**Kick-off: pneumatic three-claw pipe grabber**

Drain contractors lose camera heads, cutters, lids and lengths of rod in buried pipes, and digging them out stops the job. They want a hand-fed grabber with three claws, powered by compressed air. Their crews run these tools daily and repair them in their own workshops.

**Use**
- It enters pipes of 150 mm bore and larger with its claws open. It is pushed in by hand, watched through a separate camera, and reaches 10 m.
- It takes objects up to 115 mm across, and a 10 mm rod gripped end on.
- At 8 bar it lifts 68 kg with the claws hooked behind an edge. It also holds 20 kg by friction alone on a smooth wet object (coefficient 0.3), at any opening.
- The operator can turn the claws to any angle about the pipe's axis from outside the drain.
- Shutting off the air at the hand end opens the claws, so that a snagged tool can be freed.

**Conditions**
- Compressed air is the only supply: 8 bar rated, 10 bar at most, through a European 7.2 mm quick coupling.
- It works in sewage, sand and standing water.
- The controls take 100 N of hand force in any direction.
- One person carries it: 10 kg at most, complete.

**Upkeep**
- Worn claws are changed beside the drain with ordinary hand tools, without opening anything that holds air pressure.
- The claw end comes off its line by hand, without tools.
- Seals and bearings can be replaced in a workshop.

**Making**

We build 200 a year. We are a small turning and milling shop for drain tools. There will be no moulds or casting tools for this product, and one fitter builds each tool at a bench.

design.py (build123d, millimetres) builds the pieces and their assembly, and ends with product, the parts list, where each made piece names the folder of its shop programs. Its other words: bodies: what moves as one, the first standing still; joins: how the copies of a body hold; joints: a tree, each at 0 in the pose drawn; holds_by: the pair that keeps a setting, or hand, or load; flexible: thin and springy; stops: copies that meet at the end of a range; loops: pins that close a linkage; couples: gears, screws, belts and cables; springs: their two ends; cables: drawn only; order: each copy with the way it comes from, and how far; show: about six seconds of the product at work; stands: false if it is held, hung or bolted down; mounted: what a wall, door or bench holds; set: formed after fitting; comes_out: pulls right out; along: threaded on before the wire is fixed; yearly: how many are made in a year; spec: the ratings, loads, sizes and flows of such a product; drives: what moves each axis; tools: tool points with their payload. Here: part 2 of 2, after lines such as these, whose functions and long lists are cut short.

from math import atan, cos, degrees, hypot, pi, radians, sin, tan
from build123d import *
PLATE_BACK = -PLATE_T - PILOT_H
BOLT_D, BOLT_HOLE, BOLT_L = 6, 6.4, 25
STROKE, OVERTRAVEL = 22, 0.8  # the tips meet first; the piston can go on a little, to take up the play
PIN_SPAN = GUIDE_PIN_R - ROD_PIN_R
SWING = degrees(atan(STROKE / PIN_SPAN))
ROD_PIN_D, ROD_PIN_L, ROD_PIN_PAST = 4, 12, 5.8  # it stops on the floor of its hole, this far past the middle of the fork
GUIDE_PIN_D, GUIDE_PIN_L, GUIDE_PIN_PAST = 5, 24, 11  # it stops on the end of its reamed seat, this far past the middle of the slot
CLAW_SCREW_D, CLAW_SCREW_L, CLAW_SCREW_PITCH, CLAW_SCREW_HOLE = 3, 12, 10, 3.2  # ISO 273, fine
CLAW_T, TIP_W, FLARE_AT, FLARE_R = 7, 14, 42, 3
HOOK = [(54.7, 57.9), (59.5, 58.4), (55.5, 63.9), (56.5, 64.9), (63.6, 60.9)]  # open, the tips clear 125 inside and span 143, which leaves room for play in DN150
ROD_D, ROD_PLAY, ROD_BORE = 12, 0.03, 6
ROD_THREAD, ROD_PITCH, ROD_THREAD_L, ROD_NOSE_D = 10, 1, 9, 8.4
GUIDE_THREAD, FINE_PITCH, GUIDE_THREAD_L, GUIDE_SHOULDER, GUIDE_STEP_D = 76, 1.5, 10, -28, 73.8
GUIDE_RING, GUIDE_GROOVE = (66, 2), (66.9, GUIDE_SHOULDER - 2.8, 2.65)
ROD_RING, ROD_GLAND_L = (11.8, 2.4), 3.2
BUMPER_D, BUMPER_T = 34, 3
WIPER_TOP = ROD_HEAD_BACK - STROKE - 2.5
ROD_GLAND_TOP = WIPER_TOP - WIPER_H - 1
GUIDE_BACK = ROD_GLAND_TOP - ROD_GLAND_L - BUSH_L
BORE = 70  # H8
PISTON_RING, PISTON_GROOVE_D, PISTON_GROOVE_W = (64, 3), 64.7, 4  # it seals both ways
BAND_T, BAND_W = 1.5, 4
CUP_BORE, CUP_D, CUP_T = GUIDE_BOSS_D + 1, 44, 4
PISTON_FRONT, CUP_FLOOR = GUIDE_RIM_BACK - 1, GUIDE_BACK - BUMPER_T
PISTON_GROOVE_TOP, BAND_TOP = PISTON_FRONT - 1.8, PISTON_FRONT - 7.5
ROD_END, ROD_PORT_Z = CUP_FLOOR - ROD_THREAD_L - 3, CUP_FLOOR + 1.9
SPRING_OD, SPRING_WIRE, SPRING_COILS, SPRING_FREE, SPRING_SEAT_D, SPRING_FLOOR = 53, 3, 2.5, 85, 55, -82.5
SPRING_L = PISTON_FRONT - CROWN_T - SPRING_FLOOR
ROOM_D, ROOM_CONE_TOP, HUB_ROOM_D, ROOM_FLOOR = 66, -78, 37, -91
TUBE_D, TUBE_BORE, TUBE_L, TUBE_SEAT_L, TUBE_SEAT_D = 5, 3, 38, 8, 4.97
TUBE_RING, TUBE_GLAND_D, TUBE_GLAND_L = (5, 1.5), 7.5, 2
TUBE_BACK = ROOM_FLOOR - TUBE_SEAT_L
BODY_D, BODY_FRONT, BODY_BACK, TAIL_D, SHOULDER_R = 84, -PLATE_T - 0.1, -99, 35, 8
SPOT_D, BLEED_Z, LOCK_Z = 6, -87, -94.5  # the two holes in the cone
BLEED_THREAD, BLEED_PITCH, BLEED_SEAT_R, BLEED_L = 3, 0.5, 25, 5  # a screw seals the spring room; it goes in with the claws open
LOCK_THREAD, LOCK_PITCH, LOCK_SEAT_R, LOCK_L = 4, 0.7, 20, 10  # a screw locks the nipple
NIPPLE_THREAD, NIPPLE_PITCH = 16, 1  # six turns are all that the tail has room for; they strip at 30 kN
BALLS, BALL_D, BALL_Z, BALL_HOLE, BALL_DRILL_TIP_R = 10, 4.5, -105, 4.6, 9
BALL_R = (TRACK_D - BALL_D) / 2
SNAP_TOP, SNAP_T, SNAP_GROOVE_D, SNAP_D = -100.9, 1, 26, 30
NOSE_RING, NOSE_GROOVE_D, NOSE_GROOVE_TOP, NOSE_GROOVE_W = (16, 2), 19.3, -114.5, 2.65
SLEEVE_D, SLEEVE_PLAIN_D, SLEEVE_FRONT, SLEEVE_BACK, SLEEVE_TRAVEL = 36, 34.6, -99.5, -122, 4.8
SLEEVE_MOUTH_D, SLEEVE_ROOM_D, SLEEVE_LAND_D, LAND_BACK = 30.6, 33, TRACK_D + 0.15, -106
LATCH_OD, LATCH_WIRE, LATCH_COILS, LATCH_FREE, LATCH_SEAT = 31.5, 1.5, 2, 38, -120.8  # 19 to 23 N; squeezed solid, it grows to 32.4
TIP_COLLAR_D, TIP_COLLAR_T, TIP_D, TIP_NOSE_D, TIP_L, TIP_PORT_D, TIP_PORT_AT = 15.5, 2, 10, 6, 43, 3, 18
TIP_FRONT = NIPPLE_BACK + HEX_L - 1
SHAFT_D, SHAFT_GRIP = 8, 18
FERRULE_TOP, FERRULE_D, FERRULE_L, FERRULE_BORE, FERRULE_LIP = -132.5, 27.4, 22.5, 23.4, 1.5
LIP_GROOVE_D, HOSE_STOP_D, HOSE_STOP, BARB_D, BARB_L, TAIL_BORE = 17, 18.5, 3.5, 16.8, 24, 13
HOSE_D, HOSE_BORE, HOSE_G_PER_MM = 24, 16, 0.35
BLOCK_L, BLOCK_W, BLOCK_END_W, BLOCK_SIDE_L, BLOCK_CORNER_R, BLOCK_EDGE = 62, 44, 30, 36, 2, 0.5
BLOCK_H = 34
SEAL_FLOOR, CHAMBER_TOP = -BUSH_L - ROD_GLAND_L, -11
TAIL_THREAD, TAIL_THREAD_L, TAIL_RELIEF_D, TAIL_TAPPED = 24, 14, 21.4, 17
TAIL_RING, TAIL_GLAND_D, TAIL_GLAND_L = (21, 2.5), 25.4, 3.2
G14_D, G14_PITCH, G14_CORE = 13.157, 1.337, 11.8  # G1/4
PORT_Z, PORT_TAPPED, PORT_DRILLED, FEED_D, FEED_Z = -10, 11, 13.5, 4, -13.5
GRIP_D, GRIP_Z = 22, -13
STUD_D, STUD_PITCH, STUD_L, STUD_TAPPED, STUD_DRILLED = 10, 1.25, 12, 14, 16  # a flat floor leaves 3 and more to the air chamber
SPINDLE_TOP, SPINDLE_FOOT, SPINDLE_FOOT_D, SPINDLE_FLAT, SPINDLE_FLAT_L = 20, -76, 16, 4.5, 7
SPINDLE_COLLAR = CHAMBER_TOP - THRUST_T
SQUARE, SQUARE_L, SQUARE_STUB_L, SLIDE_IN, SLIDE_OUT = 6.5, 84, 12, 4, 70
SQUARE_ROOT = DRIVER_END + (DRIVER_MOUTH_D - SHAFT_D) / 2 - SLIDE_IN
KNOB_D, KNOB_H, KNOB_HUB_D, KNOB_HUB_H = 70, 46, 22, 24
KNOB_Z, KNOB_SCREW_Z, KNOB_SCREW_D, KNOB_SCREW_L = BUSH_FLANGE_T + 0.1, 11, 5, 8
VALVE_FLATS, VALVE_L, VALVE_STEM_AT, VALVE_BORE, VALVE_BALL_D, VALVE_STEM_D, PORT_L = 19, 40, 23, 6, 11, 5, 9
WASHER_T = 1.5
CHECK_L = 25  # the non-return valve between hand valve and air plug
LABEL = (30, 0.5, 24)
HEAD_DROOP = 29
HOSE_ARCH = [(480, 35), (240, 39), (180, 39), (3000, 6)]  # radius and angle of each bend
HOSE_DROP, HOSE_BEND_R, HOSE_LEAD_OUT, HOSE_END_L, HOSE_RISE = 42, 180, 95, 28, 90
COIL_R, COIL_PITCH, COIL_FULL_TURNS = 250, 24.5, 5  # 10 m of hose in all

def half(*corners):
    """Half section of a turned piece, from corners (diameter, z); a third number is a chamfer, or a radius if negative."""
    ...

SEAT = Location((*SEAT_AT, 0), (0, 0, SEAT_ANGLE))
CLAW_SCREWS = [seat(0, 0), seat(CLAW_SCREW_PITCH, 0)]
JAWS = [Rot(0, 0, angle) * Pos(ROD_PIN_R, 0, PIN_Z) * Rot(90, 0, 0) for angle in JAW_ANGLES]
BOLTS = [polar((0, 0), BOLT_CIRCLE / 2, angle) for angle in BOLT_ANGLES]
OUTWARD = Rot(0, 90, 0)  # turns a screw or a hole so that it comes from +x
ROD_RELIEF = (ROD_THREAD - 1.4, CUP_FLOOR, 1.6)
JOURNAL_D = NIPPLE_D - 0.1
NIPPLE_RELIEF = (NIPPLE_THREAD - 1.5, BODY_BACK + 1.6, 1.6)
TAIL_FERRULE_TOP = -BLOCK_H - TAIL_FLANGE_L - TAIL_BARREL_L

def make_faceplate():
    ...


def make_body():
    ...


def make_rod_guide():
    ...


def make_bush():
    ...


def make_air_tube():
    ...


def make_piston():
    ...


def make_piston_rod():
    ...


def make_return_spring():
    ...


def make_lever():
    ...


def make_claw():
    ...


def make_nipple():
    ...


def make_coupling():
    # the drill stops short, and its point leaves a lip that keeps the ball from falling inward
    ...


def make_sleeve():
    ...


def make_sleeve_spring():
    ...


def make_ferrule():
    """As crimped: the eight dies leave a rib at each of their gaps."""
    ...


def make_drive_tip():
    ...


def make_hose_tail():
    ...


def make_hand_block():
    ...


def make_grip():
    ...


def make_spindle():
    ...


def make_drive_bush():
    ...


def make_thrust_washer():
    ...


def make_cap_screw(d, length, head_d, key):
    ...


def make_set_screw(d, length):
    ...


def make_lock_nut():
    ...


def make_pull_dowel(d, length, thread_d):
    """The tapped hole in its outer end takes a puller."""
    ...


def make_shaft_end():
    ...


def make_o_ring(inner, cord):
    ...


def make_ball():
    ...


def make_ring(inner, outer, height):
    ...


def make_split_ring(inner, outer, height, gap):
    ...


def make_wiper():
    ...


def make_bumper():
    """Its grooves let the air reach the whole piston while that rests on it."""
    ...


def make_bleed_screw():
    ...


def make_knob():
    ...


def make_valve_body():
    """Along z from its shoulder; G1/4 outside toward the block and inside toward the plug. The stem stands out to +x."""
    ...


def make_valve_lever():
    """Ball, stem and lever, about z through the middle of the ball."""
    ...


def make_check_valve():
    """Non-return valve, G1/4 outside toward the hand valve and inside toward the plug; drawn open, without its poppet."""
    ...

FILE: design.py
def make_label():
    with BuildPart() as label:
        Box(*LABEL, align=(Align.CENTER, Align.MAX, Align.CENTER))
    return label.part


def make_air_plug():
    """European quick plug, 7.2 bore, G1/4."""
    with BuildPart() as plug:
        with BuildSketch():
            RegularPolygon(7.5, 6, major_radius=False)
        extrude(amount=5)
        revolve(half((0, 0), (17.6, 0), (17.6, 5, 1.4), (0, 5)), Axis.Z, mode=Mode.INTERSECT)
        revolve(half((0, -PORT_L), (G14_D, -PORT_L, 0.8), (G14_D, 0), (17.5, 0), (17.5, 1), (12, 1), (12, 10.5), (9.5, 11.7), (9.5, 14.3), (12, 15.3), (12, 17.5), (10, 19),
                     (10, 25, 0.6), (0, 25)), Axis.Z)
        Hole(3.6)
    return plug.part


def hose_path():
    """The middle of the hose, from the head's ferrule to the hand unit's, with the front of the faceplate at the origin."""
    heading = Vector(0, 1, 0).rotate(Axis.X, HEAD_DROOP)
    edges = [Edge.make_line(heading * (HOSE_STOP - FERRULE_TOP), heading * (HOSE_END_L - FERRULE_TOP))]

    def run(length):
        edges.append(Edge.make_line(edges[-1] @ 1, edges[-1] @ 1 + (edges[-1] % 1) * length))

    def bend(radius, angle, about):
        start, way = edges[-1] @ 1, edges[-1] % 1
        chord = way.rotate(Axis((0, 0, 0), about), angle / 2) * 2 * radius * sin(radians(angle / 2))
        edges.append(Edge.make_tangent_arc(start, way, start + chord))

    for radius, angle in HOSE_ARCH:
        bend(radius, angle, (-1, 0, 0))
    run(HOSE_DROP)
    slope, entry = degrees(atan(COIL_PITCH / (2 * pi * COIL_R))), degrees(atan(HOSE_BEND_R / COIL_R))
    wound = 360 * COIL_FULL_TURNS + 180 - entry - degrees(atan((HOSE_LEAD_OUT + HOSE_BEND_R) / COIL_R))
    outward = Vector(0, 1, 0).rotate(Axis.Z, -entry)
    bend(HOSE_BEND_R, 90 - slope, -outward)
    coil, arcs = Plane(edges[-1] @ 1 - outward * COIL_R, x_dir=outward, z_dir=(0, 0, -1)), 2 * COIL_FULL_TURNS + 1
    sink = COIL_PITCH * wound / 360 / arcs
    edges.extend(coil * Pos(0, 0, k * sink) * Rot(0, 0, k * wound / arcs) * Edge.make_helix(COIL_PITCH, sink, COIL_R) for k in range(arcs))
    run(HOSE_LEAD_OUT)
    bend(HOSE_BEND_R, 90 + slope, (edges[-1] % 1).cross(Vector(0, 0, 1)))
    run(HOSE_RISE)
    return edges


HOSE_PATH = hose_path()
HEAD_HEIGHT = HOSE_D / 2 - HOSE_PATH[-2].bounding_box().min.Z
LIFT = Pos(0, 0, HEAD_HEIGHT)
HOSE_FRONT, HOSE_COIL, HOSE_REAR = HOSE_PATH[:len(HOSE_ARCH) + 2], HOSE_PATH[len(HOSE_ARCH) + 2:-2], HOSE_PATH[-2:]


def make_hose(path, mouth):
    """As crimped; mouth is the place of its ferrule."""
    with BuildPart() as hose:
        with BuildSketch(Plane(path[0] @ 0, z_dir=path[0] % 0)):
            Circle(HOSE_D / 2)
            Circle(HOSE_BORE / 2, mode=Mode.SUBTRACT)
        sweep(path=Wire(path))
        add(LIFT.inverse() * mouth * make_ferrule(), mode=Mode.SUBTRACT)
    return hose.part


# ---- Places
HEAD = LIFT * Rot(90 + HEAD_DROOP, 0, 0)
HAND = LIFT * Pos(HOSE_PATH[-1] @ 1) * Pos(0, 0, HOSE_STOP - TAIL_FERRULE_TOP) * Rot(0, 0, 90)
KNOB = HAND * Rot(0, 0, -90)
VALVE = HAND * Pos(-BLOCK_L / 2 - WASHER_T, 0, PORT_Z) * Rot(0, -90, 0)
VALVE_BALL = HAND * Pos(-BLOCK_L / 2 - VALVE_STEM_AT, 0, PORT_Z)
CHECK = VALVE * Pos(0, 0, VALVE_L + WASHER_T)
PLUG = CHECK * Pos(0, 0, CHECK_L + WASHER_T)
FLIP = Rot(180, 0, 0)


def on_head(z):
    return HEAD * Pos(0, 0, z)


def on_hand(z):
    return HAND * Pos(0, 0, z)


if __name__ == "__main__":
    lever, claw, bush, ferrule, ball = make_lever(), make_claw(), make_bush(), make_ferrule(), make_ball()
    plate_screw, claw_screw, lock_nut = make_cap_screw(BOLT_D, BOLT_L, 10, 5), make_cap_screw(CLAW_SCREW_D, CLAW_SCREW_L, 5.5, 2.5), make_lock_nut()
    rod_pin, guide_pin = make_pull_dowel(ROD_PIN_D, ROD_PIN_L, 2), make_pull_dowel(GUIDE_PIN_D, GUIDE_PIN_L, 3)
    rod_ring, port_washer = make_o_ring(*ROD_RING), make_ring(G14_D, 17.5, WASHER_T)
    jaws = [HEAD * jaw for jaw in JAWS]
    assembly = Compound(children=[
        HEAD * make_body(),  # Body-1
        HEAD * make_faceplate(),  # Faceplate-1
        *[HEAD * Pos(x, y) * plate_screw for x, y in BOLTS],  # Faceplate screw
        HEAD * make_rod_guide(),  # Rod guide-1
        on_head(GUIDE_BACK) * FLIP * bush,  # Bush-1
        on_head(WIPER_TOP) * make_wiper(),  # Wiper-1
        on_head(ROD_GLAND_TOP - ROD_GLAND_L / 2) * rod_ring,  # Shaft seal-1
        on_head(GUIDE_GROOVE[1] - GUIDE_GROOVE[2] / 2) * make_o_ring(*GUIDE_RING),  # Guide seal-1
        on_head(GUIDE_BACK) * make_bumper(),  # Bumper-1
        HEAD * make_piston(),  # Piston-1
        on_head(PISTON_GROOVE_TOP - PISTON_GROOVE_W / 2) * make_o_ring(*PISTON_RING),  # Piston seal-1
        on_head(BAND_TOP - 0.05) * make_split_ring(BORE - 2 * BAND_T - 0.06, BORE - 0.06, BAND_W - 0.1, 1.5),  # Guide band-1
        on_head(ROD_END - TUBE_GLAND_L / 2) * make_o_ring(*TUBE_RING),  # Tube seal-1
        HEAD * make_piston_rod(),  # Piston rod-1
        on_head(SPRING_FLOOR) * make_return_spring(),  # Return spring-1
        *[jaw * lever for jaw in jaws],  # Lever
        *[jaw * Pos(0, 0, -ROD_PIN_PAST) * rod_pin for jaw in jaws],  # Rod pin
        *[jaw * Pos(PIN_SPAN, 0, -GUIDE_PIN_PAST) * guide_pin for jaw in jaws],  # Guide pin
        *[jaw * claw for jaw in jaws],  # Claw
        *[jaw * Pos(x, y, CLAW_T / 2) * claw_screw for jaw in jaws for x, y in CLAW_SCREWS],  # Claw screw
        *[jaw * Pos(x, y, -CLAW_T / 2) * FLIP * lock_nut for jaw in jaws for x, y in CLAW_SCREWS],  # Claw nut
        on_head(BLEED_Z) * Pos(BLEED_SEAT_R, 0) * OUTWARD * make_bleed_screw(),  # Bleed screw-1
        on_head(LOCK_Z) * Pos(NIPPLE_THREAD / 2 + LOCK_L, 0) * OUTWARD * make_set_screw(LOCK_THREAD, LOCK_L),  # Nipple screw-1
        HEAD * make_nipple(),  # Nipple-1
        on_head(TUBE_BACK) * make_air_tube(),  # Air tube-1
        on_head(TIP_FRONT) * make_drive_tip(),  # Drive tip-1
        HEAD * make_coupling(),  # Coupling-1
        on_head(NOSE_GROOVE_TOP - NOSE_GROOVE_W / 2) * make_o_ring(*NOSE_RING),  # Swivel seal-1
        *[on_head(BALL_Z) * Rot(0, 0, 360 / BALLS * k) * Pos(BALL_R, 0) * ball for k in range(BALLS)],  # Ball
        HEAD * make_sleeve(),  # Sleeve-1
        on_head(LATCH_SEAT) * make_sleeve_spring(),  # Sleeve spring-1
        on_head(SNAP_TOP) * make_split_ring(SNAP_GROOVE_D, SNAP_D, SNAP_T, 3),  # Snap ring-1
        on_head(FERRULE_TOP) * ferrule,  # Ferrule-1
        LIFT * make_hose(HOSE_FRONT, on_head(FERRULE_TOP)),  # Hose front end-1
        LIFT * make_hose(HOSE_REAR, on_hand(TAIL_FERRULE_TOP)),  # Hose rear end-1
        on_hand(TAIL_FERRULE_TOP) * ferrule,  # Ferrule-2
        HAND * make_hose_tail(),  # Hose tail-1
        on_hand(TAIL_GLAND_L / 2 - BLOCK_H) * make_o_ring(*TAIL_RING),  # Tail seal-1
        HAND * make_hand_block(),  # Hand block-1
        on_hand(GRIP_Z) * Pos(BLOCK_L / 2, 0) * Rot(0, -90, 0) * make_grip(),  # Grip-1
        HAND * bush,  # Bush-2
        on_hand(SEAL_FLOOR + ROD_GLAND_L / 2) * rod_ring,  # Shaft seal-2
        on_hand(SPINDLE_COLLAR) * make_thrust_washer(),  # Thrust washer-1
        KNOB * make_spindle(),  # Spindle-1
        KNOB * Pos(0, 0, SPINDLE_FOOT) * make_drive_bush(),  # Drive bush-1
        KNOB * Pos(0, 0, SQUARE_ROOT) * make_shaft_end(),  # Shaft end-1
        KNOB * Pos(0, 0, KNOB_Z) * make_knob(),  # Knob-1
        KNOB * Pos(SPINDLE_FLAT + KNOB_SCREW_L, 0, KNOB_Z + KNOB_SCREW_Z) * OUTWARD * make_cap_screw(KNOB_SCREW_D, KNOB_SCREW_L, 8.5, 4),  # Knob screw-1
        *[place * port_washer for place in (VALVE, CHECK, PLUG)],  # Port washer
        VALVE * make_valve_body(),  # Valve-1
        VALVE_BALL * make_valve_lever(),  # Valve lever-1
        CHECK * make_check_valve(),  # Check valve-1
        PLUG * make_air_plug(),  # Air plug-1
        HAND * Pos(0, -BLOCK_W / 2, -BLOCK_H / 2) * make_label(),  # Label-1
    ])


def at(place, x=0.0, y=0.0, z=0.0):
    return list((place * Pos(x, y, z)).position)


def way(place, x=0.0, y=0.0, z=1.0):
    return list(Vector(at(place, x, y, z)) - place.position)


def copies(name, *numbers):
    return [f"{name}-{k}" for k in numbers]


def thread(male, d, pitch, start, end):
    return {"male": male, "d": d, "pitch": pitch, "from": list(start), "to": list(end)}


def axial(male, d, pitch, z0, z1):
    return thread(male, d, pitch, (0, 0, z0), (0, 0, z1))


def made(folder, material, finish, *threads):
    return {"folder": folder, "material": material, "finish": finish, **({"threads": list(threads)} if threads else {})}


def o_ring(size):
    return {"bought": f"ORING {size[0]}x{size[1]}", "material": "rubber NBR", "finish": "black rubber"}


def hose_end(path):
    return {"bought": HOSE, "material": "PA12", "finish": HOSE_BLACK, "grams": round(HOSE_G_PER_MM * sum(edge.length for edge in path)), "tube": HOSE_D}


def along(path):
    """Points for a cable that follows these edges of the hose."""
    spots = [(edge, k / n) for edge in path for n in [int(edge.length // 100) + 1] for k in range(n)] + [(path[-1], 1)]
    return [["hose", at(LIFT * Pos(edge @ u)), list(edge % u)] for edge, u in spots]


def put(names, place=None, direction=(0, 0, 1), travel=0, **more):
    step = {"put": [names] if isinstance(names, str) else names, **more}
    return {**step, "from": way(place, *direction), "travel": travel} if place is not None else step


ALUMINIUM, STAINLESS, HARD_STAINLESS = "aluminium 6061-T6", "stainless steel 303", "stainless steel 420"
FREE_CUTTING, CASE_STEEL = "free-cutting steel 11SMnPb30", "case-hardening steel 16MnCr5"
BLACK, BRIGHT, DARK, HOSE_BLACK = "#1c1c1e anodised aluminium", "stainless steel", "blackened steel", "#111113 plastic"
HOSE = "thermoplastic hydraulic hose DN16, 16 x 24, PA12 core, steel wire braid, PU cover, 150 bar"  # rated for an end load of 3 kN
BALL_VALVE = "mini ball valve with exhaust, G1/4 male-female, 16 bar, red lever"  # when shut it vents the hose
FORWARD, REARWARD, RADIAL = (0, 0, 1), (0, 0, -1), (1, 0, 0)
JAW_PLACES = {k: HEAD * jaw for k, jaw in enumerate(JAWS, 1)}
BALL_LIFT = (JOURNAL_D + BALL_D) / 2 - BALL_R + 0.02
BALL_WAYS = {f"Ball-{k + 1}": (cos(2 * pi * k / BALLS), sin(2 * pi * k / BALLS), 0) for k in range(BALLS)}

# Air: 8 bar rated and 10 bar at most, from a separate compressor. It passes plug, check valve, hand valve, hand block, hose tail, the gap round
# the steering shaft, coupling, drive tip, nipple, air tube and hollow rod. The tool has no electrics; the valve is its stop.
PISTON_AREA = pi / 4 * (BORE ** 2 - ROD_D ** 2 - TUBE_D ** 2)
RATED_BAR, PEAK_BAR, LIFT_KG = 8, 10, 68
SQUEEZE = PISTON_AREA * PEAK_BAR / 10 / len(JAWS) * PIN_SPAN / HOOK[0][1]  # of one claw, wide open
AIR_GAP_R = (SHAFT_D + HOSE_BORE) / 4
STEERING_SHAFT = [
    ["head", at(HEAD, z=TIP_FRONT - TIP_L + SHAFT_GRIP), way(HEAD, z=-1)],
    *along(HOSE_PATH[1:-1]),
    ["shaft end", at(HAND, z=SQUARE_ROOT - SQUARE_STUB_L), way(HAND)],
    ["knob", at(HAND, z=SPINDLE_FOOT), way(HAND)],
]

product = {
    "name": "Pneumatic three-claw pipe",
    "yearly": 200,
    "pieces": {
        "Body": made("body", ALUMINIUM, BLACK, axial(False, GUIDE_THREAD, FINE_PITCH, PLATE_BACK, GUIDE_SHOULDER + 3), axial(False, NIPPLE_THREAD, NIPPLE_PITCH, BODY_BACK, ROOM_FLOOR)),
        "Faceplate": made("faceplate", STAINLESS, BRIGHT),
        "Rod guide": made("rod_guide", ALUMINIUM, "aluminium", axial(True, GUIDE_THREAD, FINE_PITCH, PLATE_BACK, PLATE_BACK - GUIDE_THREAD_L)),
        "Bush": made("bush", "phosphor bronze", "bronze"),
        "Piston": made("piston", "aluminium 7075-T6", "aluminium", axial(False, ROD_THREAD, ROD_PITCH, CUP_FLOOR, ROD_END + 1.5)),
        "Piston rod": made("piston_rod", HARD_STAINLESS, BRIGHT, axial(True, ROD_THREAD, ROD_PITCH, CUP_FLOOR - ROD_RELIEF[2], CUP_FLOOR - ROD_THREAD_L)),
        "Return spring": made("return_spring", "spring steel", "zinc steel"),
        "Lever": made("lever", HARD_STAINLESS, "#7d6850 steel"),
        "Claw": made("claw", HARD_STAINLESS, "#948876 steel"),
        "Nipple": made("nipple", HARD_STAINLESS, BRIGHT, axial(True, NIPPLE_THREAD, NIPPLE_PITCH, ROOM_FLOOR, NIPPLE_RELIEF[1])),
        "Air tube": made("air_tube", STAINLESS, BRIGHT),
        "Drive tip": made("drive_tip", "stainless steel 304", BRIGHT),
        "Coupling": made("coupling", CASE_STEEL, "nickel"),

        "Sleeve": made("sleeve", CASE_STEEL, "nickel"),
        "Sleeve spring": made("sleeve_spring", "stainless steel 304", BRIGHT),
        "Ferrule": {**made("ferrule", "stainless steel 304", BRIGHT), "set": True},
        "Hose tail": made("hose_tail", FREE_CUTTING, "nickel", axial(True, TAIL_THREAD, FINE_PITCH, TAIL_THREAD_L - BLOCK_H, TAIL_GLAND_L - BLOCK_H)),
        "Hand block": made("hand_block", ALUMINIUM, BLACK, axial(False, TAIL_THREAD, FINE_PITCH, TAIL_GLAND_L - BLOCK_H, TAIL_TAPPED - BLOCK_H),
                           thread(False, STUD_D, STUD_PITCH, (BLOCK_L / 2, 0, GRIP_Z), (BLOCK_L / 2 - STUD_TAPPED, 0, GRIP_Z))),
        "Grip": made("grip", ALUMINIUM, BLACK, axial(True, STUD_D, STUD_PITCH, STUD_L, 2)),
        "Spindle": made("spindle", STAINLESS, BRIGHT),
        "Thrust washer": made("thrust_washer", "acetal (POM)", "white plastic"),
        "Drive bush": made("drive_bush", "phosphor bronze", "bronze"),
        "Faceplate screw": {"bought": f"ISO4762 M{BOLT_D}x{BOLT_L}", "finish": DARK},
        "Claw screw": {"bought": f"ISO4762 M{CLAW_SCREW_D}x{CLAW_SCREW_L}", "finish": DARK},
        "Claw nut": {"bought": f"ISO10511 M{CLAW_SCREW_D}", "finish": "zinc steel"},
        "Rod pin": {"bought": f"hardened pull dowel, {ROD_PIN_D} m6 x {ROD_PIN_L}, tapped M2", "material": HARD_STAINLESS, "finish": BRIGHT, "grams": 1.1},
        "Guide pin": {"bought": f"hardened pull dowel DIN 7979 D, {GUIDE_PIN_D} m6 x {GUIDE_PIN_L}", "material": HARD_STAINLESS, "finish": BRIGHT, "grams": 3.3},
        "Nipple screw": {"bought": f"ISO4026 M{LOCK_THREAD}x{LOCK_L}", "finish": BRIGHT},
        "Shaft end": {"bought": f"flexible shaft {SHAFT_D}, wound for clockwise, end formed square {SQUARE} x {SQUARE_L}", "material": "spring steel", "finish": "steel", "grams": 29},
        "Knob screw": {"bought": f"ISO4762 M{KNOB_SCREW_D}x{KNOB_SCREW_L}", "finish": DARK},
        "Ball": {"bought": f"BALL {BALL_D}", "finish": BRIGHT},
        "Guide seal": o_ring(GUIDE_RING),
        "Piston seal": o_ring(PISTON_RING),
        "Shaft seal": o_ring(ROD_RING),
        "Tube seal": o_ring(TUBE_RING),
        "Swivel seal": o_ring(NOSE_RING),
        "Tail seal": o_ring(TAIL_RING),
        "Wiper": {"bought": "steel-backed wiper ring G 12 x 18 x 3, NBR", "material": "rubber NBR", "finish": "#2f6f4f plastic", "grams": 1},
        "Bumper": {"bought": "polyurethane bumper washer 20 x 34 x 3, with air grooves", "material": "TPU", "finish": "#c8a040 plastic", "grams": 1.8},
        "Guide band": {"bought": "piston guide band 70 x 67 x 4, split, PTFE", "material": "PTFE", "finish": "#6b5a48 plastic", "grams": 2.8, "flexible": True},
        "Snap ring": {"bought": "flat wire snap ring for shaft 27, 2 x 1", "material": "stainless spring steel 301", "finish": BRIGHT, "grams": 1.2, "flexible": True},
        "Bleed screw": {"bought": "sealing screw M3 x 5, button head with O-ring", "material": "stainless steel 304", "finish": BRIGHT, "grams": 0.5,
                        "threads": [axial(True, BLEED_THREAD, BLEED_PITCH, 0, -BLEED_L)]},
        "Hose front end": hose_end(HOSE_FRONT),
        "Hose rear end": hose_end(HOSE_REAR),
        "Knob": {"bought": "cast aluminium lobed knob 70, bore 12, M5 cross hole", "material": "aluminium A356", "finish": "aluminium", "grams": 130,
                 "threads": [thread(False, KNOB_SCREW_D, 0.8, (KNOB_HUB_D / 2, 0, KNOB_SCREW_Z), (ROD_D / 2, 0, KNOB_SCREW_Z))]},
        "Port washer": {"bought": "sealing washer G1/4, nylon", "material": "PA6", "finish": "#d8d8d0 plastic", "grams": 0.2},
        "Valve": {"bought": BALL_VALVE, "material": "brass CW617N", "finish": "chrome", "grams": 80,
                  "threads": [axial(True, G14_D, G14_PITCH, 0, 1 - PORT_L), axial(False, G14_D, G14_PITCH, VALVE_L, VALVE_L - PORT_L)]},
        "Valve lever": {"bought": BALL_VALVE, "material": "PA6", "finish": "#d23a3c plastic", "grams": 8},
        "Check valve": {"bought": "non-return valve, G1/4 male-female, 16 bar, opens at 0.1 bar, flow toward the male end", "material": "brass CW617N", "finish": "chrome", "grams": 55,
                        "threads": [axial(True, G14_D, G14_PITCH, 0, -PORT_L), axial(False, G14_D, G14_PITCH, CHECK_L, CHECK_L - PORT_L)]},
        "Label": {"bought": "self-adhesive aluminium label 30 x 24 x 0.5, engraved: shut the hand valve before a claw or the head comes off", "material": ALUMINIUM,
                  "finish": "#e0b020 anodised aluminium", "grams": 1},
        "Air plug": {"bought": "quick plug, European 7.2, G1/4 male", "material": "free-cutting steel 11SMnPb30", "finish": "zinc steel", "grams": 20, "threads": [axial(True, G14_D, G14_PITCH, 0, -PORT_L)]},
    },
    "bodies": {
        "hose": ["Hose front end-1", "Coupling-1", "Hand block-1"],
        "head": ["Body-1", "Faceplate-1", "Rod guide-1", "Bush-1", "Wiper-1", "Shaft seal-1", "Guide seal-1", "Bumper-1", "Return spring-1", "Bleed screw-1", "Nipple screw-1",
                 "Nipple-1", "Air tube-1", "Drive tip-1", *copies("Faceplate screw", 1, 2, 3, 4), *copies("Guide pin", *JAW_PLACES)],
        "piston": ["Piston-1", "Piston rod-1", "Piston seal-1", "Guide band-1", "Tube seal-1", *copies("Rod pin", *JAW_PLACES)],
        **{f"jaw {k}": [f"Lever-{k}", f"Claw-{k}", *copies("Claw screw", 2 * k - 1, 2 * k), *copies("Claw nut", 2 * k - 1, 2 * k)] for k in JAW_PLACES},
        "sleeve": ["Sleeve-1"],
        "knob": ["Spindle-1", "Knob-1", "Knob screw-1", "Drive bush-1"],
        "shaft end": ["Shaft end-1"],
        "valve lever": ["Valve lever-1"],
    },
    "joins": [
        ["Bush-1", "Rod guide-1", "press"], ["Wiper-1", "Rod guide-1", "press"], ["Bumper-1", "Bush-1", "press"], ["Air tube-1", "Nipple-1", "press"], ["Bush-2", "Hand block-1", "press"],
        ["Drive bush-1", "Spindle-1", "press"], *[[f"Rod pin-{k}", "Piston rod-1", "press"] for k in JAW_PLACES], *[[f"Guide pin-{k}", "Faceplate-1", "press"] for k in JAW_PLACES],
        ["Label-1", "Hand block-1", "glue"],  # its own adhesive
        # medium threadlocker, on the small threads that turn or shake; on the nipple and its screw it also seals the spring room
        ["Piston-1", "Piston rod-1", "glue"], ["Grip-1", "Hand block-1", "glue"], ["Knob screw-1", "Knob-1", "glue"],
        ["Nipple-1", "Body-1", "glue"], ["Nipple screw-1", "Body-1", "glue"],
        ["Ferrule-1", "Hose front end-1", "crimp"], ["Hose front end-1", "Coupling-1", "crimp"], ["Ferrule-2", "Hose rear end-1", "crimp"], ["Hose rear end-1", "Hose tail-1", "crimp"],
    ],
    "joints": [
        {"name": "roll", "type": "hinge", "on": "hose", "moves": "head", "at": at(HEAD, z=BALL_Z), "axis": way(HEAD), "holds_by": ["Swivel seal-1", "Nipple-1"]},
        {"name": "grip", "type": "slide", "on": "head", "moves": "piston", "at": at(HEAD, z=PISTON_FRONT), "axis": way(HEAD, z=-1), "range": [0, STROKE]},
        *[{"name": f"claw {k}", "type": "hinge", "on": "piston", "moves": f"jaw {k}", "at": at(jaw), "axis": way(jaw), "range": [0, SWING + 0.1]} for k, jaw in JAW_PLACES.items()],
        # the knob is turned clockwise only, which tightens the shaft's winding; nothing stops it the other way
        {"name": "knob", "type": "hinge", "on": "hose", "moves": "knob", "at": at(HAND), "axis": way(HAND, z=-1), "holds_by": ["Shaft seal-2", "Spindle-1"]},
        {"name": "stretch", "type": "slide", "on": "knob", "moves": "shaft end", "at": at(HAND, z=SPINDLE_FOOT), "axis": way(HAND, z=-1), "range": [-SLIDE_IN, SLIDE_OUT],
         "comes_out": True, "holds_by": "load"},
        {"name": "valve", "type": "hinge", "on": "hose", "moves": "valve lever", "at": at(VALVE_BALL), "axis": way(HAND), "range": [0, 90], "holds_by": ["Valve-1", "Valve lever-1"]},
        {"name": "unlock", "type": "slide", "on": "hose", "moves": "sleeve", "at": at(HEAD, z=BALL_Z), "axis": way(HEAD, z=-1), "range": [0, SLEEVE_TRAVEL]},
    ],
    "loops": [{"between": [f"jaw {k}", "head"], "type": "slot", "at": at(jaw, PIN_SPAN), "axis": way(jaw), "along": way(jaw, 1, 0, 0)} for k, jaw in JAW_PLACES.items()],
    "couples": [{"follows": "roll", "drive": "knob", "ratio": 1, "cable": True}],  # the cable is a flexible shaft that is twisted, not pulled
    "stops": [
        {"joint": "grip", "at": 0, "between": ["Piston-1", "Bumper-1"]}, {"joint": "grip", "at": STROKE, "between": ["Claw-1", "Claw-2"]},
        {"joint": "stretch", "at": -SLIDE_IN, "between": ["Shaft end-1", "Drive bush-1"]},
        {"joint": "unlock", "at": 0, "between": ["Sleeve-1", "Snap ring-1"]}, {"joint": "unlock", "at": SLEEVE_TRAVEL, "between": ["Sleeve-1", "Coupling-1"]},
    ],
    "springs": [
        {"copy": "Return spring-1", "from": ["head", at(HEAD, z=SPRING_FLOOR)], "to": ["piston", at(HEAD, z=SPRING_FLOOR + SPRING_L)]},
        {"copy": "Sleeve spring-1", "from": ["hose", at(HEAD, z=LATCH_SEAT)], "to": ["sleeve", at(HEAD, z=LAND_BACK)]},
    ],
    # The first cable is the steering shaft. The second is the coil of the air hose, which is one length with both hose ends
    "cables": [{"d": SHAFT_D, "finish": "steel", "through": STEERING_SHAFT}, {"d": HOSE_D, "finish": HOSE_BLACK, "through": along(HOSE_COIL)}],
    # The cylinder acts one way; the return spring and the sealed air take 110 N of its force when open, and 960 N when shut.
    "drives": [{"joint": "grip", "by": ["Body-1", "Piston-1"], "rated": round(PISTON_AREA * RATED_BAR / 10), "peak": round(PISTON_AREA * PEAK_BAR / 10), "speed": STROKE, "brake": False}],
    "tools": [{"on": "Claw-2", "at": at(JAW_PLACES[2], *HOOK[1]), "payload_kg": LIFT_KG}],
    "order": [
        put(["Hose front end-1", "Hose rear end-1"]),
        put("Ferrule-1", HEAD, FORWARD, 30), put("Ferrule-2", HAND, FORWARD, 30),
        {"group": "coupling", "steps": [
            put("Coupling-1"), put("Swivel seal-1", HEAD, FORWARD, 25),
            *[put(name, HEAD, direction, 10) for name, direction in BALL_WAYS.items()],
            put("Sleeve spring-1", HEAD, FORWARD, 30), put("Sleeve-1", HEAD, FORWARD, 30), put("Snap ring-1", HEAD, FORWARD, 10)]},
        put("@coupling", HEAD, FORWARD, 40),
        put("Hose tail-1", HAND, FORWARD, 40), put("Tail seal-1", HAND, FORWARD, 20),
        put("Shaft end-1", HAND, FORWARD, 80),  # the greased steering shaft is fed in from this end
        put("Drive tip-1", HEAD, FORWARD, 70),
        {"group": "spindle", "steps": [put("Spindle-1"), put("Drive bush-1", HAND, REARWARD, 15)]},
        put("@spindle", HAND, FORWARD, 90),
        put("Thrust washer-1", HAND, FORWARD, 40),
        {"group": "block", "steps": [
            put("Hand block-1"), put("Shaft seal-2", HAND, FORWARD, 15), put("Bush-2", HAND, FORWARD, 15),
            put("Grip-1", HAND, RADIAL, 25),
            put("Port washer-1", VALVE, FORWARD, 5), put(["Valve-1", "Valve lever-1"], VALVE, FORWARD, 15),
            put("Port washer-2", VALVE, FORWARD, 5), put("Check valve-1", VALVE, FORWARD, 15),
            put("Port washer-3", VALVE, FORWARD, 5), put("Air plug-1", VALVE, FORWARD, 15),
            put("Label-1", HAND, (0, -1, 0), 10)]},
        put("@block", HAND, FORWARD, 60),
        put("Knob-1", HAND, FORWARD, 25), put("Knob screw-1", KNOB, RADIAL, 12),
        {"group": "head", "steps": [
            put("Body-1"),
            {"group": "nipple", "steps": [put("Nipple-1"), put("Air tube-1", HEAD, FORWARD, 12)]},
            put("@nipple", HEAD, REARWARD, 45), put("Nipple screw-1", HEAD, RADIAL, 25),
            put("Return spring-1", HEAD, FORWARD, 85),
            {"group": "cylinder", "steps": [
                put("Rod guide-1"), put("Wiper-1", HEAD, FORWARD, 25), put("Shaft seal-1", HEAD, REARWARD, 15), put("Bush-1", HEAD, REARWARD, 12),
                put("Bumper-1", HEAD, REARWARD, 5), put("Guide seal-1", HEAD, REARWARD, 25), put("Piston rod-1", HEAD, FORWARD, 55),
                {"group": "piston", "steps": [put("Piston-1"), put("Tube seal-1", HEAD, FORWARD, 35), put("Piston seal-1", HEAD, FORWARD, 10), put("Guide band-1", HEAD, REARWARD, 12)]},
                put("@piston", HEAD, REARWARD, 35)]},
            put("@cylinder", HEAD, FORWARD, 60), put("Bleed screw-1", HEAD, RADIAL, 15),
            put("Faceplate-1", HEAD, FORWARD, 20), put(copies("Faceplate screw", 1, 2, 3, 4), HEAD, FORWARD, 30),
            *[step for k, jaw in JAW_PLACES.items() for step in (
                put(f"Lever-{k}", HEAD, FORWARD, 25), put(f"Guide pin-{k}", jaw, FORWARD, 45), put(f"Rod pin-{k}", jaw, FORWARD, 50))],
            *[step for k, jaw in JAW_PLACES.items() for step in (
                put(f"Claw-{k}", jaw * SEAT, (0, 1, 0), 12), put(copies("Claw screw", 2 * k - 1, 2 * k), jaw, FORWARD, 12), put(copies("Claw nut", 2 * k - 1, 2 * k), jaw, REARWARD, 6))]]},
        put("@head", HEAD, FORWARD, 30, aside={"Sleeve-1": way(HEAD, z=-SLEEVE_TRAVEL), **{name: list(BALL_LIFT * Vector(way(HEAD, *direction))) for name, direction in BALL_WAYS.items()}}),
    ],
    "show": [
        {"move": {"valve": 90}, "seconds": 0.5},
        {"move": {"knob": 120}, "seconds": 1.5},
        {"move": {"valve": 0, "grip": STROKE}, "seconds": 1.5},
        {"move": {"knob": 240}, "seconds": 1},
        {"move": {"valve": 90, "grip": 0}, "seconds": 1.5},
    ],
    "stands": False,
    "mounted": ["Coupling-1", "Hand block-1"],  # nothing is bolted down: a hand holds the block, and the stiff hose the coupling
    "spec": {
        "grams": 3150,
        "loads": [{"in": "Body-1", "bar": PEAK_BAR},
                  *[{"on": f"Claw-{k}", "at": at(jaw, *HOOK[0]), "newtons": round(SQUEEZE), "way": way(jaw, *RADIAL)} for k, jaw in JAW_PLACES.items()],
                  *[{"on": f"Claw-{k}", "at": at(jaw, *HOOK[1]), "newtons": round(LIFT_KG * 9.81 / len(JAWS)), "way": way(HEAD)} for k, jaw in JAW_PLACES.items()]],
        "mates": [["Hand block-1", "G1/4"]],
        "flows": [
            {"of": "air", "bar": PEAK_BAR, "in": at(PLUG, z=16.5), "out": at(LIFT * Pos(HOSE_REAR[0] @ 0.1), z=AIR_GAP_R), "open": {"valve": 0}, "shut": {"valve": 90}},
            {"of": "air", "bar": PEAK_BAR, "in": at(LIFT * Pos(HOSE_FRONT[-1] @ 0.7), x=AIR_GAP_R), "out": at(HEAD, (BUMPER_D + CUP_BORE) / 4, 0, CUP_FLOOR + BUMPER_T / 2), "open": {"grip": 0}}],
        "work": [{"drive": "grip", "by": "fluid", "out": "claw 1", "travel": SWING, "rated": round(PISTON_AREA * RATED_BAR / 10)}],
    },
}
